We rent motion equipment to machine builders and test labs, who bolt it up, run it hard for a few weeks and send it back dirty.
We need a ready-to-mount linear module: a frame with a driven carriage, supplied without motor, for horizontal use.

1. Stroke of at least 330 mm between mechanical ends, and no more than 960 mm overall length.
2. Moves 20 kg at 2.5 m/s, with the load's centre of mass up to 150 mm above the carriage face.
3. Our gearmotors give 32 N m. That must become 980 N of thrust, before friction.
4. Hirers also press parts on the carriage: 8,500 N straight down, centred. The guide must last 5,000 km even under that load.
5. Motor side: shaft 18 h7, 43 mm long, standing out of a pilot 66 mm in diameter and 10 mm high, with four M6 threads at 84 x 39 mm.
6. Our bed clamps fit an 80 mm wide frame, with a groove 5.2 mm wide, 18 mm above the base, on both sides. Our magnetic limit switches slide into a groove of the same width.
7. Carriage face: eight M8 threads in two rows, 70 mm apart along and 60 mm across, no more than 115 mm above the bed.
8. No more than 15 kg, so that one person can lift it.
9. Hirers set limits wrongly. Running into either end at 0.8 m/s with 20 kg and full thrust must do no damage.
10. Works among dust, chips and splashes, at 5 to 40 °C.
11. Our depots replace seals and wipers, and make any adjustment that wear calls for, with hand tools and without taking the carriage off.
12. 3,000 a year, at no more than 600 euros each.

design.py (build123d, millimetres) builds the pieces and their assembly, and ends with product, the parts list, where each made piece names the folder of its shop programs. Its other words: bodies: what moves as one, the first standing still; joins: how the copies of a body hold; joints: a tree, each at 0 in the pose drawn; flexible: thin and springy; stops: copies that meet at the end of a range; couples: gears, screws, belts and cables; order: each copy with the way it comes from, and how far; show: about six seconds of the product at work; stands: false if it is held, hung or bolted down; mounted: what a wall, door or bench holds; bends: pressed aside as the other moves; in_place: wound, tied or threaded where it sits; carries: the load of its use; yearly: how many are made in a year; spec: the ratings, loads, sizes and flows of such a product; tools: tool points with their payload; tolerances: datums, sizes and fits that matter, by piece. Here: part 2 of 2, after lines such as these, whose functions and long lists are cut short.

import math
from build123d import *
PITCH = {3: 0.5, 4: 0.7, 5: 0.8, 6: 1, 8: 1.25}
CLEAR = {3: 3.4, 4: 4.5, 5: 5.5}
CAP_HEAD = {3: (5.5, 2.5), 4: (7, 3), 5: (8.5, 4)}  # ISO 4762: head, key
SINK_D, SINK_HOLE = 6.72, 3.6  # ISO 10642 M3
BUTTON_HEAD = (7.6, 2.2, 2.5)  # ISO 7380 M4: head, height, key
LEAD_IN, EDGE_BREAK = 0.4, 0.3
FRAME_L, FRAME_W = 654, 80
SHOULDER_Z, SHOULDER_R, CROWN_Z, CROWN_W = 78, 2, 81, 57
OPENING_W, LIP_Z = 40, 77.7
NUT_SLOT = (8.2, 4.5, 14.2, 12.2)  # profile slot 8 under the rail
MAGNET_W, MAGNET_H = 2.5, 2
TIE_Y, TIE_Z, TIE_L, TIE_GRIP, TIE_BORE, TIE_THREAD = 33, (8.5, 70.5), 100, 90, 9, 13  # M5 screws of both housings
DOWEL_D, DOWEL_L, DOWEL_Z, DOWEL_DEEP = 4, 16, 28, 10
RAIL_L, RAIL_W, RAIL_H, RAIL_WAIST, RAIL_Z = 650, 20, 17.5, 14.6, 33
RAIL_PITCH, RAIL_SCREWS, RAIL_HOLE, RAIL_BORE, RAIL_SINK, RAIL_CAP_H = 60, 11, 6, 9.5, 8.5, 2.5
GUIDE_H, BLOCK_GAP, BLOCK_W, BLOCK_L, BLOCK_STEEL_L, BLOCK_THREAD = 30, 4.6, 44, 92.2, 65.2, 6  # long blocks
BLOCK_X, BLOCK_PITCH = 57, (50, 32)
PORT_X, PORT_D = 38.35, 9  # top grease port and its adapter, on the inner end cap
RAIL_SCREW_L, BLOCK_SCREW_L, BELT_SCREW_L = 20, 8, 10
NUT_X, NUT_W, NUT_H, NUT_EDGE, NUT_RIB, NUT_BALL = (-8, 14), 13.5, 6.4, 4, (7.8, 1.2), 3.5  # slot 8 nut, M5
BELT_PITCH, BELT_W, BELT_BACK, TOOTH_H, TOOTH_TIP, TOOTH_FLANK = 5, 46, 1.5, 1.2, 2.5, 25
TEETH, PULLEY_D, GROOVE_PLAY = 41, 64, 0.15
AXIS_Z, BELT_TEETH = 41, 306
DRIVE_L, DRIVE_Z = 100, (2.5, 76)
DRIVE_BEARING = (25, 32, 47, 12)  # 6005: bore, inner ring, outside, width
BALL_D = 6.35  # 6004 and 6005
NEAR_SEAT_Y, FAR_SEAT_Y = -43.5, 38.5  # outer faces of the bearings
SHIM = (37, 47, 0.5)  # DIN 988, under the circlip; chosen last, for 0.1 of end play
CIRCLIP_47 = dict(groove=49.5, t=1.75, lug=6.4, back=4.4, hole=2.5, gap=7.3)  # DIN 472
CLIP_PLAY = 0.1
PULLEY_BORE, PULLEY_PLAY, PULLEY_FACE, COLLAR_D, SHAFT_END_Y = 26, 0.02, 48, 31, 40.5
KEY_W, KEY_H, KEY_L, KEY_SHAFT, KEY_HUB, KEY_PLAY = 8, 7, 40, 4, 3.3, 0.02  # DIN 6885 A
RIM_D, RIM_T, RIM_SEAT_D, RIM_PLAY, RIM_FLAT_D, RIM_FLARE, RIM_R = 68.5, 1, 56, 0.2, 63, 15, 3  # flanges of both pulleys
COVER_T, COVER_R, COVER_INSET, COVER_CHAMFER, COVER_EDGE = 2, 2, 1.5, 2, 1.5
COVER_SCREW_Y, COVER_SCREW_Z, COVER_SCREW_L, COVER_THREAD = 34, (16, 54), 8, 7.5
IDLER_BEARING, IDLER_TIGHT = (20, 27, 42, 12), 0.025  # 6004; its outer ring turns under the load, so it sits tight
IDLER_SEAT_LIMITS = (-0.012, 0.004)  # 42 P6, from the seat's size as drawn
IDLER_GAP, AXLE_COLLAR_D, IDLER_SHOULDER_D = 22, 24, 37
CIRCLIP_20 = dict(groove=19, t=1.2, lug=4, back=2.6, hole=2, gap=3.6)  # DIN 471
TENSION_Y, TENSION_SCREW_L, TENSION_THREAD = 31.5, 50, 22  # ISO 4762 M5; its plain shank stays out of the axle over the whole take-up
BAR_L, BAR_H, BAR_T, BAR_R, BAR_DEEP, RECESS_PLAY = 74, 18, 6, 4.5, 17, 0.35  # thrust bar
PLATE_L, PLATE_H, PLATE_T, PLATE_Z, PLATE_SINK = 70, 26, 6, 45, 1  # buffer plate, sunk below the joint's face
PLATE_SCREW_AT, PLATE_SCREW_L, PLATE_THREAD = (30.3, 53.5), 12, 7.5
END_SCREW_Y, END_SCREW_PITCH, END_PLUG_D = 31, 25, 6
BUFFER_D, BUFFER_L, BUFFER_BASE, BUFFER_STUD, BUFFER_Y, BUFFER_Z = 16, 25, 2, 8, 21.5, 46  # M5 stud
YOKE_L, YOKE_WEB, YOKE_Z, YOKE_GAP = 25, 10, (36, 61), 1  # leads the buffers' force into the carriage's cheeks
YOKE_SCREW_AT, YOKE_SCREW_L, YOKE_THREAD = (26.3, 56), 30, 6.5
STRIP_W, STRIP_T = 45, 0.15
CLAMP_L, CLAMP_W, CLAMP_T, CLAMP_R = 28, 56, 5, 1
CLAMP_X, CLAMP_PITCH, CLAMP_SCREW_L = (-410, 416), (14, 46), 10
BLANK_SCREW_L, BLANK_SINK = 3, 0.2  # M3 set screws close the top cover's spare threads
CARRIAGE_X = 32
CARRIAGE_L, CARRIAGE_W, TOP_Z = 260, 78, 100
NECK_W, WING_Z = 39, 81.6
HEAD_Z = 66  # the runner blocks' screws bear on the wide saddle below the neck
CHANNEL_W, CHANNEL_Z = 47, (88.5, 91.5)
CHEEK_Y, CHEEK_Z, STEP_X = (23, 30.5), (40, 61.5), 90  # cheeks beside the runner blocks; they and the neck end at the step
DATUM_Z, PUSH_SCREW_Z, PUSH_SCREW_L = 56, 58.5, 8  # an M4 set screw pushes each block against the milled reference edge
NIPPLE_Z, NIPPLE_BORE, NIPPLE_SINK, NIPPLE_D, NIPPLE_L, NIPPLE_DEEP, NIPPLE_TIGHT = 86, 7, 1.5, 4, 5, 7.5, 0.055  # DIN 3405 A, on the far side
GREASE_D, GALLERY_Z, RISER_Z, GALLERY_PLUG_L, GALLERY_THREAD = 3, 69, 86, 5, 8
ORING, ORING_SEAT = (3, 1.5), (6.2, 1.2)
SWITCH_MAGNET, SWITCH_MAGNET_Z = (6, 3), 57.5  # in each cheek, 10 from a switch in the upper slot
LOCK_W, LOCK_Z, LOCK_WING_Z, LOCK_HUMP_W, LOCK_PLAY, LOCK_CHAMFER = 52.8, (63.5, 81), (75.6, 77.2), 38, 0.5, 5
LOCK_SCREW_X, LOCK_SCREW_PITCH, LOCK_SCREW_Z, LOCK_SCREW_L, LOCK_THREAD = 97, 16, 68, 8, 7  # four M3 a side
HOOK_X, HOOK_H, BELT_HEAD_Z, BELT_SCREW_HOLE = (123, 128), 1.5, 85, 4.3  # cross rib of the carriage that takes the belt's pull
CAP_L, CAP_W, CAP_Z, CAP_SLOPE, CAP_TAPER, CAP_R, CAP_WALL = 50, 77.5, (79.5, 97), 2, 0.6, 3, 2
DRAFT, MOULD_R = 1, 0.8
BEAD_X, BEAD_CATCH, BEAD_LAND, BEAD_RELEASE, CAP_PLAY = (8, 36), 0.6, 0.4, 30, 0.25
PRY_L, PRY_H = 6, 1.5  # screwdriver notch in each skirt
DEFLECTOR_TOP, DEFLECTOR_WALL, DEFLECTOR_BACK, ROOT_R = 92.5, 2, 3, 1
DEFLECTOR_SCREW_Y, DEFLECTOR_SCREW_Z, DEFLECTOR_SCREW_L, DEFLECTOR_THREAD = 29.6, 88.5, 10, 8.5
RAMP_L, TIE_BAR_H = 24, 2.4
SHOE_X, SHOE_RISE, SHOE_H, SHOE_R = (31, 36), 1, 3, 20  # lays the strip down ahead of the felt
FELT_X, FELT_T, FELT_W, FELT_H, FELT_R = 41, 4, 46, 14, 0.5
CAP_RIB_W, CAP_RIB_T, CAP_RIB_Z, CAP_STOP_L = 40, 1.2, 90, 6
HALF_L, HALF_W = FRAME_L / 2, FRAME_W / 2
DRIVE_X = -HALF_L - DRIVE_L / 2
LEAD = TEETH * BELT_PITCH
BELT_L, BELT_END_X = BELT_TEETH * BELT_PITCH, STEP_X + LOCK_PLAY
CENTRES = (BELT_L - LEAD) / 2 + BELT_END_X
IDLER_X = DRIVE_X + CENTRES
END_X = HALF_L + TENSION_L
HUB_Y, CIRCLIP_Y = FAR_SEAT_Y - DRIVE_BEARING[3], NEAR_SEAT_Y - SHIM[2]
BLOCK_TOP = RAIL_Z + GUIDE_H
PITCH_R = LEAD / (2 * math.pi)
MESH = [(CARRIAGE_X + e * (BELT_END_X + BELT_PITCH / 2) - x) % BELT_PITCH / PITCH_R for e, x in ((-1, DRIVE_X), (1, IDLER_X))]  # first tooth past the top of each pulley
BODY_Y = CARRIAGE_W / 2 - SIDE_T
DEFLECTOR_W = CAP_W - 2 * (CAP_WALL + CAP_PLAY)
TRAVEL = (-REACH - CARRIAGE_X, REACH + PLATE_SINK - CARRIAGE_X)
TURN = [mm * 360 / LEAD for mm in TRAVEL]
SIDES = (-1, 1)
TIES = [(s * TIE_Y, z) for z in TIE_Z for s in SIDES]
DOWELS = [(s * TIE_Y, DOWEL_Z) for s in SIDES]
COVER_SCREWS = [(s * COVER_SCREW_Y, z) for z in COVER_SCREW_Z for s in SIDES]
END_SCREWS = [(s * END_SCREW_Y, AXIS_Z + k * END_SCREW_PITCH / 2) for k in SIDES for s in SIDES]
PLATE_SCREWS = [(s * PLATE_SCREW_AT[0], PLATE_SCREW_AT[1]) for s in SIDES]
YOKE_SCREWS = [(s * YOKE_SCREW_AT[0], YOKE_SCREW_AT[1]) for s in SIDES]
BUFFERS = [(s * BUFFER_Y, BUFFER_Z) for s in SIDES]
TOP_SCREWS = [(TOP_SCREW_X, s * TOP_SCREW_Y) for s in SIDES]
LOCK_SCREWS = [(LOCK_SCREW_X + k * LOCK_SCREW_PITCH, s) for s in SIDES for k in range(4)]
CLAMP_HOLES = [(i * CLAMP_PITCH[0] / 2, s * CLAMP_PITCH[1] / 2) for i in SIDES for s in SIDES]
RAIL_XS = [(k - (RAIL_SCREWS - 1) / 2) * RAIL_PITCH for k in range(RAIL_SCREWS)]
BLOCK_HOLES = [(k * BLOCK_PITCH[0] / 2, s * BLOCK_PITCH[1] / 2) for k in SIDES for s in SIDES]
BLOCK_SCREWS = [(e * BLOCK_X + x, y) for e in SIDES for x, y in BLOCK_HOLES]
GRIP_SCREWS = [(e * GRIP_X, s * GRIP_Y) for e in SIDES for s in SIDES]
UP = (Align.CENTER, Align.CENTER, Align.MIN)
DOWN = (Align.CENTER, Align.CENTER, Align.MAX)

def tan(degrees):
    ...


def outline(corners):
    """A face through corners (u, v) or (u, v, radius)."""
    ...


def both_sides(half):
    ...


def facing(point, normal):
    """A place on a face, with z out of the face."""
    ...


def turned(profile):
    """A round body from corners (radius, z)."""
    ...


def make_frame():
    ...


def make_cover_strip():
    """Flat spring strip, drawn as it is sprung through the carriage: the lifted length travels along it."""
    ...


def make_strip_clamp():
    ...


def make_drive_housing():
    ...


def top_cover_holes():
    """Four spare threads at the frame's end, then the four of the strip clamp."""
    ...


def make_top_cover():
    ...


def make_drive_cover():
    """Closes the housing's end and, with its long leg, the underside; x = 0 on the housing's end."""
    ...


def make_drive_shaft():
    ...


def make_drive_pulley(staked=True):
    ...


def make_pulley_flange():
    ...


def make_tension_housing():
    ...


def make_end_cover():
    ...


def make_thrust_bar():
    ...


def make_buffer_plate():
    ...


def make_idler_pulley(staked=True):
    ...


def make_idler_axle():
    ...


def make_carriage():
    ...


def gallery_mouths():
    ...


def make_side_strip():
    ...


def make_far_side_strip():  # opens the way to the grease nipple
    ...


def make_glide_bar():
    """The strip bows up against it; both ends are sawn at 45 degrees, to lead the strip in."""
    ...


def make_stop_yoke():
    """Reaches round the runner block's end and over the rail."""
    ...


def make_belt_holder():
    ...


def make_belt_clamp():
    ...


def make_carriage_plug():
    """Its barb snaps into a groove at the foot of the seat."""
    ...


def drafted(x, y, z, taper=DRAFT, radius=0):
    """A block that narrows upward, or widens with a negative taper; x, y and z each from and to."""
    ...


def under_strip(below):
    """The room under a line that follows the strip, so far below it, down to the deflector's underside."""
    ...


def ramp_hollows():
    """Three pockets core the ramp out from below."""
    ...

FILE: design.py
def make_deflector(holes=True):
    wall, high, y = DEFLECTOR_WALL, (WING_Z, DEFLECTOR_TOP), CHANNEL_W / 2
    front = FELT_X + FELT_T + wall
    with BuildPart() as ramp:  # lifts the strip into the carriage
        add(under_strip(0))
        add(drafted((-wall, RAMP_L), (-HALF_W, HALF_W), high), mode=Mode.INTERSECT)
    with BuildPart() as deflector:
        with BuildSketch(Plane.XY.offset(WING_Z)):  # narrows as the cap does, and centres it
            Polygon(*[(x, s * (DEFLECTOR_W / 2 - x * tan(CAP_TAPER))) for x, s in ((-wall, -1), (front, -1), (front, 1), (-wall, 1))], align=None)
        extrude(amount=DEFLECTOR_TOP - WING_Z, taper=DRAFT)
        fillet(deflector.edges().group_by(Axis.Z, tol_digits=2)[1], MOULD_R)
        split(bisect_by=Plane.YZ)  # the back lies flat on the carriage
        add(drafted((-wall, FELT_X - wall), (-y, y), high, -DRAFT, MOULD_R), mode=Mode.SUBTRACT)  # the strip's way
        add(drafted((FELT_X, FELT_X + FELT_T), (-y, y), high, -DRAFT, FELT_R), mode=Mode.SUBTRACT)  # felt pocket
        for s in SIDES:  # screw bays, open at the front for the driver
            bay = sorted((s * (y + wall), s * (DEFLECTOR_W / 2 - front * tan(CAP_TAPER) - wall)))
            add(drafted((DEFLECTOR_BACK, front - 2 * wall), bay, high, -DRAFT, MOULD_R), mode=Mode.SUBTRACT)
            with BuildSketch(Plane.YZ.offset(FELT_X)):
                floor, rim = [[(side + e * (z - WING_Z) * tan(DRAFT), z) for e, side in zip(SIDES, bay)] for z in (WING_Z + TIE_BAR_H, DEFLECTOR_TOP)]
                add(outline([(*corner, ROOT_R) for corner in floor] + rim[::-1]))
            extrude(amount=front - FELT_X, mode=Mode.SUBTRACT)
        with BuildSketch(Plane.XZ):  # shoe over the strip
            (tip, heel), bar = SHOE_X, FELT_X - wall
            add(outline([(tip, WING_Z + SHOE_RISE, MOULD_R), (heel, WING_Z, SHOE_R), (bar + wall / 2, WING_Z), (bar + wall / 2, DEFLECTOR_TOP - wall),
                         (bar + SHOE_H * tan(DRAFT), WING_Z + SHOE_H, ROOT_R), (tip, WING_Z + SHOE_H, MOULD_R)]))
        extrude(amount=y + wall / 2, both=True)
        add(ramp.part)
        slopes = deflector.faces().filter_by(lambda face: face.normal_at().Z > 0.5 and face.bounding_box().max.X < SHOE_X[0])
        fillet([edge for edge in slopes.edges() if abs(edge.center().Y) > y], ROOT_R)
        add(ramp_hollows(), mode=Mode.SUBTRACT)
        if holes:
            with Locations(*[facing((0, s * DEFLECTOR_SCREW_Y, DEFLECTOR_SCREW_Z), (-1, 0, 0)) for s in SIDES]):
                Hole(CLEAR[3] / 2, DEFLECTOR_BACK)
    return deflector.part


def cap_body(inset=0):
    """The cap's outside or, set in by its wall, the room inside, which is open at the back."""
    nose, back = CAP_L - inset, -CAP_L
    half = lambda x: CAP_W / 2 - inset - x * tan(CAP_TAPER)
    with BuildPart() as body:
        with BuildSketch(Plane.XY.offset(CAP_Z[0])):
            Polygon((back, -half(back)), (nose, -half(nose)), (nose, half(nose)), (back, half(back)), align=None)
        extrude(amount=TOP_Z - CAP_Z[0], taper=DRAFT)
        split(bisect_by=Plane((0, 0, CAP_Z[1] - inset), z_dir=(tan(CAP_SLOPE), 0, 1)), keep=Keep.BOTTOM)
        fillet([e for e in body.edges() if e.center().Z > CAP_Z[0] + 1 and e.center().X > back + 1], CAP_R - inset)
        split(bisect_by=Plane.YZ)
    return body.part


def cap_beads():
    """Beads along both skirts: they ride over the deflector and catch under it, on a slope that lets go when the skirt is levered up."""
    root, catch = CAP_PLAY + CAP_WALL / 4, WING_Z - BEAD_CATCH * tan(BEAD_RELEASE)
    bead = [(CAP_PLAY, CAP_Z[0]), (root, CAP_Z[0]), (root, WING_Z + root * tan(BEAD_RELEASE)), (-BEAD_CATCH, catch), (-BEAD_CATCH, catch - BEAD_LAND)]
    with BuildPart() as beads:
        for x in BEAD_X:
            with BuildSketch(Plane.YZ.offset(x)):
                with Locations((DEFLECTOR_W / 2 - x * tan(CAP_TAPER), 0)):
                    Polygon(*bead, align=None)
        loft(ruled=True)
        mirror(about=Plane.XZ)
    return beads.part


def cap_seats():
    """Two ribs stand on the deflector's walls, so that the felt can't tip the cap; a short one between them stops the glide bar."""
    roof, half = CAP_Z[1] - CAP_WALL + CAP_PLAY, CAP_RIB_T / 2
    with BuildPart() as ribs:
        with GridLocations(0, CHANNEL_W + DEFLECTOR_WALL, 1, 2):
            add(drafted((-CAP_WALL, BEAD_X[1]), (-half, half), (DEFLECTOR_TOP, roof), -DRAFT))
        add(drafted((-CAP_WALL, CAP_STOP_L), (-half, half), (CHANNEL_Z[1], roof), -DRAFT))
        split(bisect_by=Plane.YZ)
    return ribs.part


def cap_rib():
    """Drops behind the deflector's cross bar and keeps the cap against the carriage."""
    front = FELT_X - DEFLECTOR_WALL - CAP_PLAY / 2
    return drafted((front - CAP_RIB_T, front), (-CAP_RIB_W / 2, CAP_RIB_W / 2), (CAP_RIB_Z, CAP_Z[1] - CAP_WALL), -DRAFT)


def cap_arch():
    """The nose's cut-out over the frame's crown."""
    y = CROWN_W / 2 + WING_Z - CROWN_Z
    return drafted((FELT_X, CAP_L + CAP_WALL), (-y, y), (CAP_Z[0], WING_Z))


def make_carriage_cap():
    with BuildPart() as cap:
        add(cap_body())
        add(cap_body(CAP_WALL), mode=Mode.SUBTRACT)
        add(cap_arch(), mode=Mode.SUBTRACT)
        add(drafted((-CAP_WALL, PRY_L), (-HALF_W, HALF_W), (CAP_Z[0], CAP_Z[0] + PRY_H)), mode=Mode.SUBTRACT)
        add(cap_beads())
        add(cap_seats())
        add(cap_rib())
    return cap.part


def make_wiper():  # drawn free: the cap's roof presses it onto the strip
    with BuildPart() as wiper:
        with BuildSketch():
            RectangleRounded(FELT_W, FELT_H, FELT_R)
        extrude(amount=FELT_T)
    return wiper.part


# ---- Bought parts

def rail_section(play=0):
    w, n, h = RAIL_W / 2 + play, RAIL_WAIST / 2 + play, RAIL_H
    return outline(both_sides([(w, -play), (w, 0.45 * h), (n, 0.58 * h), (n, 0.68 * h), (w, 0.8 * h), (w, 0.95 * h + play), (w - 0.05 * h, h + play)]))


def make_rail():
    with BuildPart() as rail:
        with BuildSketch(Plane.YZ):
            add(rail_section())
        extrude(amount=RAIL_L / 2, both=True)
        with Locations(*[(x, 0, RAIL_H) for x in RAIL_XS]):
            CounterBoreHole(RAIL_HOLE / 2, RAIL_BORE / 2, RAIL_SINK)
    return rail.part


def make_runner_block():
    with BuildPart() as block:
        with Locations((0, 0, BLOCK_GAP)):
            Box(BLOCK_STEEL_L, BLOCK_W, GUIDE_H - BLOCK_GAP, align=UP)
            chamfer(block.edges().filter_by(Axis.X).group_by(Axis.Z)[-1], 0.6)
            Box(BLOCK_L, BLOCK_W - 1.3, GUIDE_H - BLOCK_GAP - 1.3, align=UP)  # ball returns and end seals
        with BuildSketch(Plane.YZ):
            add(rail_section(0.15))
        extrude(amount=BLOCK_L / 2, both=True, mode=Mode.SUBTRACT)
        with Locations(*[(x, y, GUIDE_H) for x, y in BLOCK_HOLES]):
            Hole(5 / 2, BLOCK_THREAD)
        with Locations((-PORT_X, 0, GUIDE_H)):
            Cylinder(PORT_D / 2, BLOCK_THREAD, align=DOWN)
            Hole(GREASE_D / 2)
    return block.part


def make_disc(d, high):
    with BuildPart() as disc:
        Cylinder(d / 2, high, align=UP)
        chamfer(disc.edges().filter_by(GeomType.CIRCLE), 0.2)
    return disc.part


def make_magnet_strip():
    with BuildPart() as strip:
        Box(FRAME_L, MAGNET_W, MAGNET_H, align=UP)
    return strip.part


def belt_point(s, radius):
    """The point s along the pitch line from the top of the drive pulley, at that distance from the pulleys' axes."""
    half = CENTRES + LEAD / 2
    lap, s = divmod(s % (2 * half), half)
    turn = max(s - CENTRES, 0) / PITCH_R
    x, z = min(s, CENTRES) + radius * math.sin(turn), radius * math.cos(turn)
    return (CENTRES - x, -z) if lap else (x, z)


def make_belt():
    """From one belt lock round both pulleys to the other; origin on the drive shaft."""
    land, tip = PULLEY_D / 2, TOOTH_TIP / 2
    base = tip + TOOTH_H * tan(TOOTH_FLANK)
    tooth = ((-base, land), (-tip, land - TOOTH_H), (tip, land - TOOTH_H), (base, land))
    first = CARRIAGE_X + BELT_END_X + BELT_PITCH / 2 - DRIVE_X
    with BuildPart() as belt:
        with BuildSketch(Plane.XZ):
            with Locations((CENTRES / 2, 0)):
                SlotCenterToCenter(CENTRES, PULLEY_D + 2 * BELT_BACK)
            Polygon(*[belt_point(first + k * BELT_PITCH + u, r) for k in range(BELT_TEETH) for u, r in tooth][::-1], align=None, mode=Mode.SUBTRACT)
            with Locations((CARRIAGE_X - DRIVE_X, land)):
                Rectangle(2 * BELT_END_X, BELT_PITCH, mode=Mode.SUBTRACT)
        extrude(amount=BELT_W / 2, both=True)
    return belt.part


def make_buffer():
    with BuildPart() as buffer:
        with Locations((0, 0, BUFFER_BASE)):
            Cylinder(BUFFER_D / 2, BUFFER_L - BUFFER_BASE, align=UP)
        fillet(buffer.edges().sort_by(Axis.Z)[-1], 1)
    return buffer.part


def make_buffer_stud():
    """The steel base that the buffer is bonded to."""
    with BuildPart() as stud:
        Cylinder(BUFFER_D / 2, BUFFER_BASE, align=UP)
        Cylinder(5 / 2, BUFFER_STUD, align=DOWN)
        chamfer(stud.edges().sort_by(Axis.Z)[0], LEAD_IN)
    return stud.part


def make_shim():
    with BuildPart() as shim:
        Cylinder((SHIM[1] - CLIP_PLAY) / 2, SHIM[2], align=UP)
        Hole(SHIM[0] / 2)
    return shim.part


def make_inner_ring(bore, ring, outside, width):
    with BuildPart() as inner:
        Cylinder(ring / 2, width, align=UP)
        Hole(bore / 2)
        chamfer(inner.edges().filter_by(GeomType.CIRCLE).group_by(SortBy.RADIUS)[0], 0.6)
        with Locations((0, 0, width / 2)):  # raceway
            Torus((bore + outside) / 4, BALL_D / 2 + 0.05, mode=Mode.SUBTRACT)
    return inner.part


def make_outer_ring(bore, ring, outside, width):
    """With balls and seals."""
    with BuildPart() as outer:
        Cylinder(outside / 2, width, align=UP)
        chamfer(outer.edges().filter_by(GeomType.CIRCLE), 0.3)
        Hole(ring / 2 + 0.05)
        with Locations((0, 0, width / 2)):  # the row of balls
            Torus((bore + outside) / 4, BALL_D / 2)
        with Locations((0, 0, 0), (0, 0, width)):  # the seals lie below the ring's faces
            Cylinder(0.44 * outside, 0.8, mode=Mode.SUBTRACT)
    return outer.part


def make_bore_circlip(groove, t, lug, back, hole, gap):
    outer = groove / 2
    reach, across = outer - lug + hole, gap / 2 + hole
    turn = math.asin(across / reach)
    with BuildPart() as ring:
        with BuildSketch() as flat:
            Circle(outer + back)
            with Locations((0, -0.2 * back)):
                Circle(outer - 0.8 * back, mode=Mode.SUBTRACT)
            with Locations(Rot(Z=math.degrees(turn)) * Pos(-gap / 4, -outer)):
                Rectangle(2 * hole + gap / 2, 2 * lug)
            mirror(about=Plane.YZ)
            Circle(outer, mode=Mode.INTERSECT)
            Rectangle(gap, 2 * outer, align=(Align.CENTER, Align.MAX), mode=Mode.SUBTRACT)
            fillet(flat.vertices(), 0.2 * back)
            with Locations(*[(s * across, -reach * math.cos(turn)) for s in SIDES]):
                Circle(hole / 2, mode=Mode.SUBTRACT)
        extrude(amount=t)
    return ring.part


def make_shaft_circlip(groove, t, lug, back, hole, gap):
    inner, across = groove / 2, (gap + lug) / 2
    with BuildPart() as ring:
        with BuildSketch() as flat:
            with Locations((0, 0.2 * back)):
                Circle(inner + 0.8 * back)
            with Locations(*[(s * across, -0.6 * inner) for s in SIDES]):
                Rectangle(lug, inner + lug, align=(Align.CENTER, Align.MAX))
            Circle(inner + lug, mode=Mode.INTERSECT)
            Circle(inner, mode=Mode.SUBTRACT)
            Rectangle(gap, inner + 2 * lug, align=(Align.CENTER, Align.MAX), mode=Mode.SUBTRACT)
            fillet(flat.vertices(), 0.15 * back)
            with Locations(*[(s * across, -math.sqrt((inner + lug - hole) ** 2 - across ** 2)) for s in SIDES]):
                Circle(hole / 2, mode=Mode.SUBTRACT)
        extrude(amount=t)
    return ring.part


def make_key():
    with BuildPart() as key:
        with BuildSketch():
            SlotOverall(KEY_L, KEY_W)
        extrude(amount=KEY_H)
        chamfer(key.faces().filter_by(Plane.XY).edges(), 0.3)
    return key.part


def make_cap_screw(d, length):
    head, key = CAP_HEAD[d]
    with BuildPart() as screw:
        add(turned([(0, -length), (0.38 * d, -length), (d / 2, 0.12 * d - length), (d / 2, 0), (head / 2, 0), (head / 2, 0.9 * d), (0.45 * head, d), (0, d)]))
        with BuildSketch(Plane.XY.offset(d)):
            RegularPolygon(key / 2, 6, major_radius=False)
        extrude(amount=-0.55 * d, mode=Mode.SUBTRACT)
    return screw.part


def make_button_screw(length, d=4):
    head, high, key = BUTTON_HEAD
    with BuildPart() as screw:
        with BuildSketch(Plane.XZ):
            with BuildLine():
                rim, flat = (head / 2, 0.15 * high), (0.4 * d, high)
                Polyline(flat, (0, high), (0, -length), (0.38 * d, -length), (d / 2, 0.12 * d - length), (d / 2, 0), (head / 2, 0), rim)
                RadiusArc(flat, rim, head / 2)
            make_face()
        revolve(axis=Axis.Z)
        with BuildSketch(Plane.XY.offset(high)):
            RegularPolygon(key / 2, 6, major_radius=False)
        extrude(amount=-0.6 * high, mode=Mode.SUBTRACT)
    return screw.part


def make_sunk_screw(length, d=3, key=2):
    with BuildPart() as screw:
        add(turned([(0, -length), (0.4 * d, -length), (d / 2, 0.1 * d - length), (d / 2, (d - SINK_D) / 2), (SINK_D / 2, 0), (0, 0)]))
        with BuildSketch():
            RegularPolygon(key / 2, 6, major_radius=False)
        extrude(amount=-0.44 * d, mode=Mode.SUBTRACT)
    return screw.part


def make_set_screw(d, length):
    with BuildPart() as screw:
        Cylinder(d / 2, length, align=DOWN)
        chamfer(screw.edges().sort_by(Axis.Z)[0], 0.12 * d)
        with BuildSketch():
            RegularPolygon(d / 4, 6, major_radius=False)
        extrude(amount=-0.39 * length, mode=Mode.SUBTRACT)
    return screw.part


def make_slot_nut():
    """Shoulders on z = 0; a sprung ball keeps it where it is put."""
    half, (rib, high) = NUT_W / 2, NUT_RIB
    with BuildPart() as nut:
        with BuildSketch(Plane.YZ.offset(NUT_X[0])):
            add(outline(both_sides([(half - NUT_H + NUT_EDGE, -NUT_H), (half, -NUT_EDGE), (half, 0), (rib / 2, 0), (rib / 2, high)])))
        extrude(amount=NUT_X[1] - NUT_X[0])
        with Locations((NUT_X[1] - NUT_BALL / 2 - 0.6, 0, NUT_SLOT[1] - NUT_SLOT[3] + NUT_BALL / 2)):
            Sphere(NUT_BALL / 2)
        Hole(5 / 2)
    return nut.part


def make_dowel():
    with BuildPart() as dowel:
        Cylinder(DOWEL_D / 2, DOWEL_L, align=UP)
        chamfer(dowel.edges().filter_by(GeomType.CIRCLE), LEAD_IN)
    return dowel.part


def make_nipple():
    """Funnel head on z = 0, drive-in shank below."""
    shank = (NIPPLE_D + NIPPLE_TIGHT) / 2
    with BuildPart() as nipple:
        add(turned([(0.6, -NIPPLE_L), (shank - 0.3, -NIPPLE_L), (shank, 1 - NIPPLE_L), (shank, 0), (3, 0), (3, 2.5), (2.4, 2.5), (0.6, 1)]))
    return nipple.part


def make_o_ring():
    with BuildPart() as ring:
        Torus(sum(ORING) / 2, ORING[1] / 2)
    return ring.part


def make_hole_plug():
    shank = END_PLUG_D / 2 - 0.05
    with BuildPart() as plug:
        add(turned([(0, 0), (shank - 1, 0), (shank - 1, -7), (shank - 0.5, -7), (shank + 0.4, -COVER_T - 0.6), (shank, -COVER_T), (shank, 0), (4.25, 0), (4.25, 1.5, 0.8), (0, 1.5)]))
        with Locations((0, 0, -0.8)):  # slots between the four fingers
            Box(2 * END_PLUG_D, 1.2, 7, align=DOWN, mode=Mode.SUBTRACT)
            Box(1.2, 2 * END_PLUG_D, 7, align=DOWN, mode=Mode.SUBTRACT)
    return plug.part


if __name__ == "__main__":
    rail_screw, block_screw, tie_screw, tension_screw = [make_cap_screw(5, length) for length in (RAIL_SCREW_L, BLOCK_SCREW_L, TIE_L, TENSION_SCREW_L)]
    belt_screw, push_screw, blanking_screw = make_button_screw(BELT_SCREW_L), make_set_screw(4, PUSH_SCREW_L), make_set_screw(3, BLANK_SCREW_L)
    deflector_screw, gallery_plug = make_cap_screw(3, DEFLECTOR_SCREW_L), make_set_screw(5, GALLERY_PLUG_L)
    cover_screw, clamp_screw, plate_screw, lock_screw, yoke_screw = map(make_sunk_screw, (COVER_SCREW_L, CLAMP_SCREW_L, PLATE_SCREW_L, LOCK_SCREW_L, YOKE_SCREW_L))
    nut, dowel, rail_cap, magnet_strip = make_slot_nut(), make_dowel(), make_disc(RAIL_BORE, RAIL_CAP_H), make_magnet_strip()
    drive_inner, drive_outer = make_inner_ring(*DRIVE_BEARING), make_outer_ring(*DRIVE_BEARING)
    idler_inner, idler_outer = make_inner_ring(*IDLER_BEARING), make_outer_ring(*IDLER_BEARING)
    axle_circlip, buffer, buffer_stud = make_shaft_circlip(**CIRCLIP_20), make_buffer(), make_buffer_stud()
    block, o_ring, magnet, hole_plug = make_runner_block(), make_o_ring(), make_disc(*SWITCH_MAGNET), make_hole_plug()
    flange, strip_clamp, belt_holder, belt_clamp, yoke = make_pulley_flange(), make_strip_clamp(), make_belt_holder(), make_belt_clamp(), make_stop_yoke()
    deflector, wiper, cap, plug = make_deflector(), make_wiper(), make_carriage_cap(), make_carriage_plug()

    drive_axis, idler_axis = [Location((x, 0, AXIS_Z), (-90, 0, 0)) for x in (DRIVE_X, IDLER_X)]  # their z is the product's y
    shaft, idler = [axis * Rot(Z=math.degrees(turn) - 90) for axis, turn in zip((drive_axis, idler_axis), MESH)]
    drive_seats = (NEAR_SEAT_Y, FAR_SEAT_Y - DRIVE_BEARING[3])
    flips = (Rot(Y=180), Rot())
    slide = Pos(CARRIAGE_X, 0, 0)
    turns = (slide * Rot(Z=180), slide)
    ends = [turn * Pos(CARRIAGE_L / 2, 0, 0) for turn in turns]
    buffer_seats = [facing((x, y, z), (-e, 0, 0)) for e, x in zip(SIDES, (-HALF_L, HALF_L + PLATE_SINK)) for y, z in BUFFERS]
    across = Plane.YZ.location
    deflector_seat = DEFLECTOR_BACK - (DEFLECTOR_SCREW_Z - WING_Z - CAP_HEAD[3][0] / 4) * tan(DRAFT)

    assembly = Compound(children=[
        Location() * make_frame(),  # Frame-1
        *[Pos(0, s * (OPENING_W + MAGNET_W) / 2, CROWN_Z - MAGNET_H) * magnet_strip for s in SIDES],  # Magnet strip
        Pos(0, 0, RAIL_Z) * make_rail(),  # Guide rail-1
        *[Pos(x, 0, RAIL_Z - NUT_SLOT[1]) * nut for x in RAIL_XS],  # Rail nut
        *[Pos(x, 0, RAIL_Z + RAIL_H - RAIL_SINK) * rail_screw for x in RAIL_XS],  # Rail screw
        *[Pos(x, 0, RAIL_Z + RAIL_H - RAIL_CAP_H) * rail_cap for x in RAIL_XS],  # Rail cap
        *[facing((e * (HALF_L - DOWEL_L / 2), y, z), (e, 0, 0)) * dowel for e in SIDES for y, z in DOWELS],  # Dowel
        *[facing((e * (HALF_L + TIE_GRIP), y, z), (e, 0, 0)) * tie_screw for e in SIDES for y, z in TIES],  # Housing screw
        *[seat * buffer for seat in buffer_seats],  # Buffer
        *[seat * buffer_stud for seat in buffer_seats],  # Buffer stud
        Pos(DRIVE_X, 0, AXIS_Z) * make_belt(),  # Belt-1
        Location() * make_cover_strip(),  # Cover strip-1
        *[Pos(x, 0, CROWN_Z + STRIP_T) * strip_clamp for x in CLAMP_X],  # Strip clamp
        *[Pos(at + x, y, CROWN_Z + STRIP_T + CLAMP_T) * clamp_screw for at in CLAMP_X for x, y in CLAMP_HOLES],  # Strip screw
        Pos(DRIVE_X, 0, 0) * make_drive_housing(),  # Drive housing-1
        Pos(DRIVE_X, 0, 0) * make_top_cover(),  # Top cover-1
        *[Pos(DRIVE_X + x, y, CROWN_Z) * clamp_screw for x, y in TOP_SCREWS],  # Top screw
        *[Pos(DRIVE_X + x, y, CROWN_Z - BLANK_SINK) * blanking_screw for x, y in top_cover_holes()[:4]],  # Blanking screw
        Pos(-HALF_L - DRIVE_L, 0, 0) * make_drive_cover(),  # Drive cover-1
        *[facing((-HALF_L - DRIVE_L - COVER_T, y, z), (-1, 0, 0)) * cover_screw for y, z in COVER_SCREWS],  # Cover screw
        shaft * make_drive_shaft(),  # Drive shaft-1
        shaft * Location((PULLEY_BORE / 2 - KEY_SHAFT, 0, 0), (0, 90, 0)) * make_key(),  # Key-1
        shaft * make_drive_pulley(),  # Drive pulley-1
        *[pulley * flip * Pos(Z=PULLEY_FACE / 2) * flange for pulley in (shaft, idler) for flip in flips],  # Pulley flange
        *[shaft * Pos(Z=y) * drive_inner for y in drive_seats],  # Drive bearing inner
        *[drive_axis * Pos(Z=y) * drive_outer for y in drive_seats],  # Drive bearing outer
        drive_axis * Pos(Z=CIRCLIP_Y) * make_shim(),  # Shim-1
        Location((DRIVE_X, CIRCLIP_Y, AXIS_Z), (90, 0, 0)) * make_bore_circlip(**CIRCLIP_47),  # Drive circlip-1
        Pos(HALF_L, 0, 0) * make_tension_housing(),  # Tension housing-1
        idler_axis * make_idler_axle(),  # Idler axle-1
        idler * make_idler_pulley(),  # Idler pulley-1
        *[idler_axis * flip * Pos(Z=IDLER_GAP / 2) * idler_inner for flip in flips],  # Idler bearing inner
        *[idler * flip * Pos(Z=IDLER_GAP / 2) * idler_outer for flip in flips],  # Idler bearing outer
        *[idler_axis * flip * Pos(Z=IDLER_GAP / 2 + IDLER_BEARING[3]) * axle_circlip for flip in flips],  # Axle circlip
        Pos(END_X - BAR_DEEP, 0, AXIS_Z) * across * make_thrust_bar(),  # Thrust bar-1
        *[Pos(END_X - BAR_DEEP + BAR_T, s * TENSION_Y, AXIS_Z) * across * tension_screw for s in SIDES],  # Tension screw
        Location((HALF_L + PLATE_SINK + PLATE_T, 0, PLATE_Z), (0, 0, 180)) * across * make_buffer_plate(),  # Buffer plate-1
        *[facing((HALF_L + PLATE_SINK, y, z), (-1, 0, 0)) * plate_screw for y, z in PLATE_SCREWS],  # Plate screw
        Pos(END_X, 0, 0) * across * make_end_cover(),  # End cover-1
        *[Pos(END_X + COVER_T, y, z) * across * cover_screw for y, z in END_SCREWS],  # Cover screw
        *[Pos(END_X + COVER_T, s * TENSION_Y, AXIS_Z) * across * hole_plug for s in SIDES],  # Hole plug
        slide * make_carriage(),  # Carriage-1
        *[turn * Pos(BLOCK_X, 0, RAIL_Z) * block for turn in turns],  # Runner block
        *[slide * Pos(x, y, HEAD_Z) * block_screw for x, y in BLOCK_SCREWS],  # Block screw
        *[slide * facing((e * BLOCK_X, BLOCK_W / 2 + PUSH_SCREW_L, PUSH_SCREW_Z), (0, 1, 0)) * push_screw for e in SIDES],  # Push screw
        *[turn * yoke for turn in turns],  # Stop yoke
        *[turn * Pos(STEP_X + YOKE_L, y, z) * across * yoke_screw for turn in turns for y, z in YOKE_SCREWS],  # Yoke screw
        *[turn * belt_holder for turn in turns],  # Belt holder
        *[turn * belt_clamp for turn in turns],  # Belt clamp
        *[slide * facing((e * x, s * LOCK_W / 2, LOCK_SCREW_Z), (0, s, 0)) * lock_screw for e in SIDES for x, s in LOCK_SCREWS],  # Lock screw
        *[slide * Pos(x, y, BELT_HEAD_Z) * belt_screw for x, y in GRIP_SCREWS],  # Belt screw
        *[slide * Pos(x, y, TOP_Z) * plug for x, y in BLOCK_SCREWS + GRIP_SCREWS],  # Carriage plug
        *[slide * mouth * gallery_plug for mouth in gallery_mouths()],  # Gallery plug
        *[slide * Pos(e * (BLOCK_X - PORT_X), 0, BLOCK_TOP + ORING_SEAT[1] / 2) * o_ring for e in SIDES],  # O-ring
        slide * facing((0, BODY_Y - NIPPLE_SINK, NIPPLE_Z), (0, 1, 0)) * make_nipple(),  # Grease nipple-1
        *[slide * facing((0, s * CHEEK_Y[1], SWITCH_MAGNET_Z), (0, -s, 0)) * magnet for s in SIDES],  # Switch magnet
        slide * make_glide_bar(),  # Glide bar-1
        turns[0] * make_side_strip(),  # Side strip-1
        slide * make_far_side_strip(),  # Far side strip-1
        *[end * deflector for end in ends],  # Deflector
        *[end * Pos(deflector_seat, s * DEFLECTOR_SCREW_Y, DEFLECTOR_SCREW_Z) * across * deflector_screw for end in ends for s in SIDES],  # Deflector screw
        *[end * Pos(FELT_X, 0, CROWN_Z + STRIP_T + FELT_H / 2) * across * wiper for end in ends],  # Wiper
        *[end * cap for end in ends],  # Carriage cap
    ])


def copies(name, last, first=1):
    return [f"{name}-{k}" for k in range(first, last + 1)]


def made(name, material, finish, **more):
    return {name: {"folder": name.lower().replace(" ", "_"), "material": material, "finish": finish, **more}}


def put(names, way, travel):
    return {"put": [names] if isinstance(names, str) else names, "from": way, "travel": travel}


def belt_lock(k, out):
    """A lock is closed on the belt's end and slid in under the carriage's rib; its two screws later draw it up behind the rib."""
    steps = [{"put": [f"Belt holder-{k}"]}, put(f"Belt clamp-{k}", BELOW, 15),
             put(copies("Lock screw", 8 * k - 4, 8 * k - 7), FRONT, 15), put(copies("Lock screw", 8 * k, 8 * k - 3), BACK, 15)]
    return [{"group": f"belt lock {k}", "steps": steps}, {"put": [f"@belt lock {k}"], "path": [(0, 0, -HOOK_H - 0.2), (out, 0, 0)]}]


def thread(d, start, end):
    return {"male": False, "d": d, "pitch": PITCH[d], "from": start, "to": end}


LEFT, RIGHT, FRONT, BACK, BELOW, ABOVE = (-1, 0, 0), (1, 0, 0), (0, -1, 0), (0, 1, 0), (0, 0, -1), (0, 0, 1)
GUIDE = f"profile rail and carriage 20, long carriage, {RAIL_L} long, 21.1 kN, four M5 holes, top grease port"
BUFFER = f"stop buffer {BUFFER_D} x {BUFFER_L}, polyurethane 90 Shore A, one stud M5 x {BUFFER_STUD}"
SEALED_BEARING = "ball bearing 6005-2RS, 25 x 47 x 12"
C3_BEARING = "ball bearing 6004-2RS C3, 20 x 42 x 12"
NATURAL, BLACK, BLACK_PAINT, BLACK_PLASTIC = "aluminium", "black anodised", "black paint", "black plastic"

product = {
    "name": "Toothed-belt linear module, size 80",
    "yearly": 3000,
    "pieces": {
        **made("Frame", "aluminium 6063-T6", NATURAL),
        **made("Cover strip", "stainless spring steel 301", "chrome", flexible=True),
        **made("Strip clamp", "aluminium 6061-T6", BLACK),
        **made("Drive housing", "aluminium 6061-T6", NATURAL),
        **made("Top cover", "aluminium 6063-T6", BLACK),
        **made("Drive cover", "steel DC01", BLACK_PAINT),
        **made("Drive shaft", "alloy steel 42CrMo4", "ground steel"),
        **made("Drive pulley", "aluminium 6061-T6", NATURAL, set=True),
        **made("Pulley flange", "galvanised steel DX51D", "zinc steel"),
        **made("Tension housing", "aluminium 6063-T6", BLACK),
        **made("End cover", "steel DC01", BLACK_PAINT),
        **made("Thrust bar", "structural steel S355", "zinc steel"),
        **made("Buffer plate", "structural steel S355", "zinc steel"),
        **made("Idler pulley", "aluminium 6061-T6", NATURAL, set=True),
        **made("Idler axle", "steel C45", "ground steel"),
        **made("Carriage", "aluminium 6063-T6", NATURAL),
        **made("Stop yoke", "aluminium 6061-T6", NATURAL),
        **made("Belt holder", "aluminium 6061-T6", NATURAL),
        **made("Belt clamp", "aluminium 6061-T6", NATURAL),
        **made("Glide bar", "acetal (POM)", BLACK_PLASTIC),
        **made("Side strip", "acetal (POM)", BLACK_PLASTIC),
        **made("Far side strip", "acetal (POM)", BLACK_PLASTIC),
        **made("Carriage plug", "TPU", BLACK_PLASTIC),
        **made("Deflector", "acetal (POM)", BLACK_PLASTIC),
        **made("Carriage cap", "PA6-GF30", BLACK_PLASTIC),
        **made("Wiper", "felt", "grey felt"),
        "Guide rail": {"bought": GUIDE, "material": "bearing steel", "finish": "ground steel", "grams": 1435},
        "Runner block": {"bought": GUIDE, "material": "bearing steel", "finish": "ground steel", "grams": 390,
                         "threads": [thread(5, (x, y, GUIDE_H), (x, y, GUIDE_H - BLOCK_THREAD)) for x, y in BLOCK_HOLES]},
        "Rail cap": {"bought": "hole cap for size 20 ball rails", "material": "acetal (POM)", "finish": BLACK_PLASTIC, "grams": 0.2},
        "Rail nut": {"bought": "T-slot nut for profile, slot 8, M5, drop-in with ball, steel", "material": "mild steel", "finish": "zinc steel", "grams": 14.3,
                     "threads": [thread(5, (0, 0, NUT_RIB[1]), (0, 0, -NUT_H))]},
        "Belt": {"bought": f"timing belt AT5, {BELT_W} wide, open, {BELT_L} long, polyurethane with steel cords", "material": "TPU", "finish": "black rubber", "grams": 230, "flexible": True},
        "Buffer": {"bought": BUFFER, "material": "TPU", "finish": "black rubber", "grams": 5.5},
        "Buffer stud": {"bought": BUFFER, "material": "steel", "finish": "zinc steel", "grams": 4.3, "threads": [{**thread(5, (0, 0, 0), (0, 0, -BUFFER_STUD)), "male": True}]},
        "Magnet strip": {"bought": "self-adhesive ferrite magnet strip 2.5 x 2", "material": "bonded ferrite", "finish": "dark grey plastic", "grams": 12},
        "Drive bearing inner": {"bought": SEALED_BEARING, "material": "bearing steel", "finish": "steel", "grams": 24},
        "Drive bearing outer": {"bought": SEALED_BEARING, "material": "bearing steel", "finish": "blackened steel", "grams": 56},
        "Idler bearing inner": {"bought": C3_BEARING, "material": "bearing steel", "finish": "steel", "grams": 19},  # the seat takes 0.012 of its clearance

        "Idler bearing outer": {"bought": C3_BEARING, "material": "bearing steel", "finish": "steel", "grams": 50},
        "Drive circlip": {"bought": "bore circlip DIN 472 47 x 1.75, groove 49.5 x 1.85", "material": "spring steel", "finish": "blackened spring steel", "grams": 6.5, "flexible": True},
        "Shim": {"bought": "shim ring 37 x 47 x 0.5, steel, DIN 988", "material": "steel", "finish": "steel", "grams": 2.6},
        "Axle circlip": {"bought": "shaft circlip DIN 471 20 x 1.2, groove 19 x 1.3", "material": "spring steel", "finish": "blackened spring steel", "grams": 1.3, "flexible": True},
        "Key": {"bought": "parallel key DIN6885 A 8 x 7 x 40, steel C45", "material": "steel C45", "finish": "bright steel", "grams": 16.8},
        "Hole plug": {"bought": "hole plug 6 mm, flat head 8.5, panel 0.8 to 2.5", "material": "pa66", "finish": BLACK_PLASTIC, "grams": 0.2},
        "Grease nipple": {"bought": "funnel grease nipple DIN 3405 A, serrated drive-in shank 4", "material": "steel", "finish": "zinc steel", "grams": 0.8},
        "O-ring": {"bought": "ORING 3x1.5", "material": "rubber NBR"},
        "Switch magnet": {"bought": "MAGNET 6x3"},
        "Dowel": {"bought": f"ISO2338 {DOWEL_D}x{DOWEL_L}"},
        "Tension screw": {"bought": f"socket cap screw M5 x {TENSION_SCREW_L} with polyamide locking patch, DIN 267-28", "material": "steel", "finish": "blackened steel", "grams": 10,
                          "threads": [{**thread(5, (0, 0, TENSION_THREAD - TENSION_SCREW_L), (0, 0, -TENSION_SCREW_L)), "male": True}]},
        # The screws below go in with medium threadlocker, the gallery plugs with thread sealant; listed plain
        "Rail screw": {"bought": f"ISO4762 M5x{RAIL_SCREW_L}"},
        "Block screw": {"bought": f"ISO4762 M5x{BLOCK_SCREW_L}"},
        "Belt screw": {"bought": f"ISO7380 M4x{BELT_SCREW_L}"},
        "Lock screw": {"bought": f"ISO10642 M3x{LOCK_SCREW_L}", "finish": "zinc steel"},
        "Yoke screw": {"bought": f"ISO10642 M3x{YOKE_SCREW_L}", "finish": "zinc steel"},
        "Push screw": {"bought": f"ISO4026 M4x{PUSH_SCREW_L}"},
        "Housing screw": {"bought": f"ISO4762 M5x{TIE_L}", "finish": "zinc steel"},
        "Deflector screw": {"bought": f"ISO4762 M3x{DEFLECTOR_SCREW_L}"},
        "Cover screw": {"bought": f"ISO10642 M3x{COVER_SCREW_L}", "finish": "zinc steel"},
        "Strip screw": {"bought": f"ISO10642 M3x{CLAMP_SCREW_L}", "finish": "zinc steel"},
        "Top screw": {"bought": f"ISO10642 M3x{CLAMP_SCREW_L}", "finish": "zinc steel"},
        "Blanking screw": {"bought": f"ISO4026 M3x{BLANK_SCREW_L}", "finish": "zinc steel"},
        "Plate screw": {"bought": f"ISO10642 M3x{PLATE_SCREW_L}", "finish": "zinc steel"},
        "Gallery plug": {"bought": f"ISO4026 M5x{GALLERY_PLUG_L}"},
    },
    "bodies": {
        "frame": ["Frame-1"],
        "carriage": ["Carriage-1", *copies("Block screw", 8), *copies("Belt screw", 4), *copies("Carriage plug", 12), *copies("Gallery plug", 3), *copies("Deflector screw", 4),
                     *copies("Lock screw", 16), *copies("Yoke screw", 4), "Glide bar-1", "Side strip-1", "Far side strip-1", "Grease nipple-1",
                     *[c for name in ("Runner block", "Push screw", "Stop yoke", "Belt holder", "Belt clamp", "O-ring", "Switch magnet", "Deflector", "Wiper", "Carriage cap")
                       for c in copies(name, 2)]],
        "shaft": ["Drive shaft-1", "Key-1", "Drive pulley-1", *copies("Pulley flange", 2), *copies("Drive bearing inner", 2)],
        "idler": ["Idler pulley-1", *copies("Pulley flange", 4, 3), *copies("Idler bearing outer", 2)],
    },
    "joins": [
        *[[c, "Frame-1", "glue"] for c in copies("Magnet strip", 2)],
        *[[c, "Frame-1", "press"] for c in copies("Dowel", 4)],
        *[[c, "Guide rail-1", "press"] for c in copies("Rail cap", RAIL_SCREWS)],
        *[["Drive pulley-1", c, "stake"] for c in copies("Pulley flange", 2)],
        *[["Idler pulley-1", c, "stake"] for c in copies("Pulley flange", 4, 3)],
        *[[c, "Drive shaft-1", "press"] for c in copies("Drive bearing inner", 2)],
        *[[c, "Idler pulley-1", "press"] for c in copies("Idler bearing outer", 2)],
        ["Grease nipple-1", "Carriage-1", "press"],
        *[[c, "Carriage-1", "snap"] for c in copies("Carriage plug", 12)],
        *[[c, "Carriage-1", "glue"] for c in copies("Switch magnet", 2)],
        *[[c, "End cover-1", "snap"] for c in copies("Hole plug", 2)],
        *[[f"Carriage cap-{k}", f"Deflector-{k}", "snap"] for k in (1, 2)],
    ],
    # A bare axis: motor, brake, encoder, switches and their cables are the customer's.
    "joints": [
        {"name": "travel", "type": "slide", "on": "frame", "moves": "carriage", "at": (CARRIAGE_X, 0, BLOCK_TOP), "axis": RIGHT, "range": TRAVEL},
        {"name": "shaft", "type": "hinge", "on": "frame", "moves": "shaft", "at": (DRIVE_X, 0, AXIS_Z), "axis": BACK, "range": TURN},
        {"name": "idler", "type": "hinge", "on": "frame", "moves": "idler", "at": (IDLER_X, 0, AXIS_Z), "axis": BACK},
    ],
    "stops": [{"joint": joint, "at": at, "between": [f"Stop yoke-{k}", f"Buffer-{2 * k}"]} for joint, ends in (("travel", TRAVEL), ("shaft", TURN)) for k, at in enumerate(ends, 1)],
    "couples": [
        {"follows": "travel", "drive": "shaft", "ratio": LEAD / 360, "between": ["Belt clamp-1", "Drive pulley-1"], "belt": "Belt-1"},
        {"follows": "idler", "drive": "shaft", "between": ["Idler pulley-1", "Drive pulley-1"], "belt": "Belt-1"},
    ],
    "bends": [["Cover strip-1", c] for c in [*copies("Deflector", 2), *copies("Wiper", 2)]],
    "tools": [{"on": "Carriage-1", "at": (CARRIAGE_X, 0, TOP_Z), "payload_kg": 20}],
    "carries": [{"on": ["Carriage-1"], "newtons": 8500}],
    # The customer's clamps grip the frame's lower slots and hold it on the machine's bed; both housings hang free
    "stands": False,
    "mounted": ["Frame-1"],
    "order": [
        {"put": ["Frame-1"]},
        put(copies("Magnet strip", 2), ABOVE, 10),
        put(copies("Rail nut", RAIL_SCREWS), RIGHT, FRAME_L),
        put("Guide rail-1", ABOVE, 60),
        put(copies("Rail screw", RAIL_SCREWS), ABOVE, 70),
        put(copies("Rail cap", RAIL_SCREWS), ABOVE, 40),
        {"group": "carriage", "steps": [
            {"put": ["Carriage-1"]},
            put("Gallery plug-1", LEFT, 50), put("Gallery plug-2", RIGHT, 50), put("Gallery plug-3", BELOW, 15),
            put("Switch magnet-1", FRONT, 15), put("Switch magnet-2", BACK, 15),
            put(copies("O-ring", 2), BELOW, 30),
            put(copies("Runner block", 2), BELOW, 30),
            put(copies("Push screw", 2), BACK, 20),  # both blocks lie on the reference edge before their screws are tightened
            put(copies("Block screw", 8), ABOVE, 50),
            put(["Side strip-1", "Far side strip-1", "Glide bar-1"], RIGHT, 270),
            put("Grease nipple-1", BACK, 15)]},
        put("@carriage", RIGHT, 440),
        # Each yoke is fitted with the carriage pushed to that end of the open frame
        put("Stop yoke-1", LEFT, 280), put(copies("Yoke screw", 2), LEFT, 290),
        put("Stop yoke-2", RIGHT, 220), put(copies("Yoke screw", 4, 3), RIGHT, 230),
        put(copies("Dowel", 2), LEFT, 20), put(copies("Dowel", 4, 3), RIGHT, 20),
        {"group": "pulley", "steps": [{"put": ["Drive pulley-1"]}, put("Pulley flange-1", FRONT, 15), put("Pulley flange-2", BACK, 15)]},
        {"group": "keyed shaft", "steps": [{"put": ["Drive shaft-1"]}, put("Key-1", (math.sin(MESH[0]), 0, math.cos(MESH[0])), 15)]},
        {"group": "drive end", "steps": [
            {"put": ["Drive housing-1"]},
            put(["Drive bearing inner-2", "Drive bearing outer-2"], FRONT, 100),
            {"put": ["@pulley"], "path": [(0, -0.6, 0), (0, 0, 80)]},
            put("@keyed shaft", FRONT, 100),
            put(["Drive bearing inner-1", "Drive bearing outer-1"], FRONT, 70),
            put("Shim-1", FRONT, 60), put("Drive circlip-1", FRONT, 60),
            *[put([f"Buffer-{k}", f"Buffer stud-{k}"], RIGHT, 15) for k in (1, 2)]]},
        {"group": "idler", "steps": [
            {"put": ["Idler pulley-1"]},
            put("Pulley flange-3", FRONT, 15), put("Pulley flange-4", BACK, 15),
            put(["Idler bearing inner-2", "Idler bearing outer-2"], BACK, 20),
            put("Idler axle-1", FRONT, 70),
            put(["Idler bearing inner-1", "Idler bearing outer-1"], FRONT, 40),
            put("Axle circlip-1", FRONT, 25), put("Axle circlip-2", BACK, 25)]},
        {"group": "tension end", "steps": [
            {"put": ["Tension housing-1"]},
            put("@idler", LEFT, 90),
            put("Thrust bar-1", RIGHT, 25), put(copies("Tension screw", 2), RIGHT, 75),
            put("Buffer plate-1", LEFT, 15), put(copies("Plate screw", 2), LEFT, 20),
            *[put([f"Buffer-{k}", f"Buffer stud-{k}"], LEFT, 15) for k in (3, 4)]]},
        # The belt is threaded through the tunnel and both heads while these lie loose, and its ends are locked outside the frame
        {"put": ["Belt-1"], "in_place": "threaded"},
        *belt_lock(1, -280), put(copies("Belt screw", 2), ABOVE, 45), put("@drive end", LEFT, 40), put(copies("Housing screw", 4), LEFT, 120),
        # The second lock reaches its screws only once the tension end is home, with the idler slackened; the belt is tensioned after that
        *belt_lock(2, 220), put("@tension end", RIGHT, 40), put(copies("Housing screw", 8, 5), RIGHT, 125), put(copies("Belt screw", 4, 3), ABOVE, 45),
        put("Top cover-1", LEFT, 110), put(copies("Top screw", 2) + copies("Blanking screw", 4), ABOVE, 20),
        put("Drive cover-1", LEFT, 110), put(copies("Cover screw", 4), LEFT, 15),
        put("End cover-1", RIGHT, 15), put(copies("Cover screw", 8, 5), RIGHT, 15), put(copies("Hole plug", 2), RIGHT, 15),
        {"put": ["Deflector-1"], "path": [(-5, 0, 0), (0, 0, 30)]}, put(copies("Deflector screw", 2), LEFT, 60),
        {"put": ["Deflector-2"], "path": [(5, 0, 0), (0, 0, 30)]}, put(copies("Deflector screw", 4, 3), RIGHT, 60),
        {"put": ["Cover strip-1"], "in_place": "threaded"},
        put(copies("Strip clamp", 2), ABOVE, 25), put(copies("Strip screw", 8), ABOVE, 30),
        put(copies("Wiper", 2), ABOVE, 25),
        put(copies("Carriage cap", 2), ABOVE, 25),
        put(copies("Carriage plug", 12), ABOVE, 15),
    ],
    "tolerances": {"Idler pulley": {"datums": [(RIM_SEAT_D / 2 + RIM_T, 0, -PULLEY_FACE / 2), (0, 0, -PULLEY_FACE / 2)],
                                    "features": [{"at": (0, 0, s * (IDLER_GAP + IDLER_BEARING[3]) / 2), "size": IDLER_SEAT_LIMITS} for s in SIDES]}},
    "show": [{"move": {"shaft": mm * 360 / LEAD}, "seconds": seconds} for mm, seconds in ((145, 1.5), (-209, 2.5), (0, 2))],
    "spec": {
        "size": [864.5, 136, TOP_Z],
        "grams": 12150,
        "work": [{"drive": "shaft", "by": "motor", "out": "travel", "travel": TRAVEL[1] - TRAVEL[0], "newtons": 980, "rated": 32000}],
        "loads": [{"joint": "shaft", "newton_metres": 32}],
    },
}
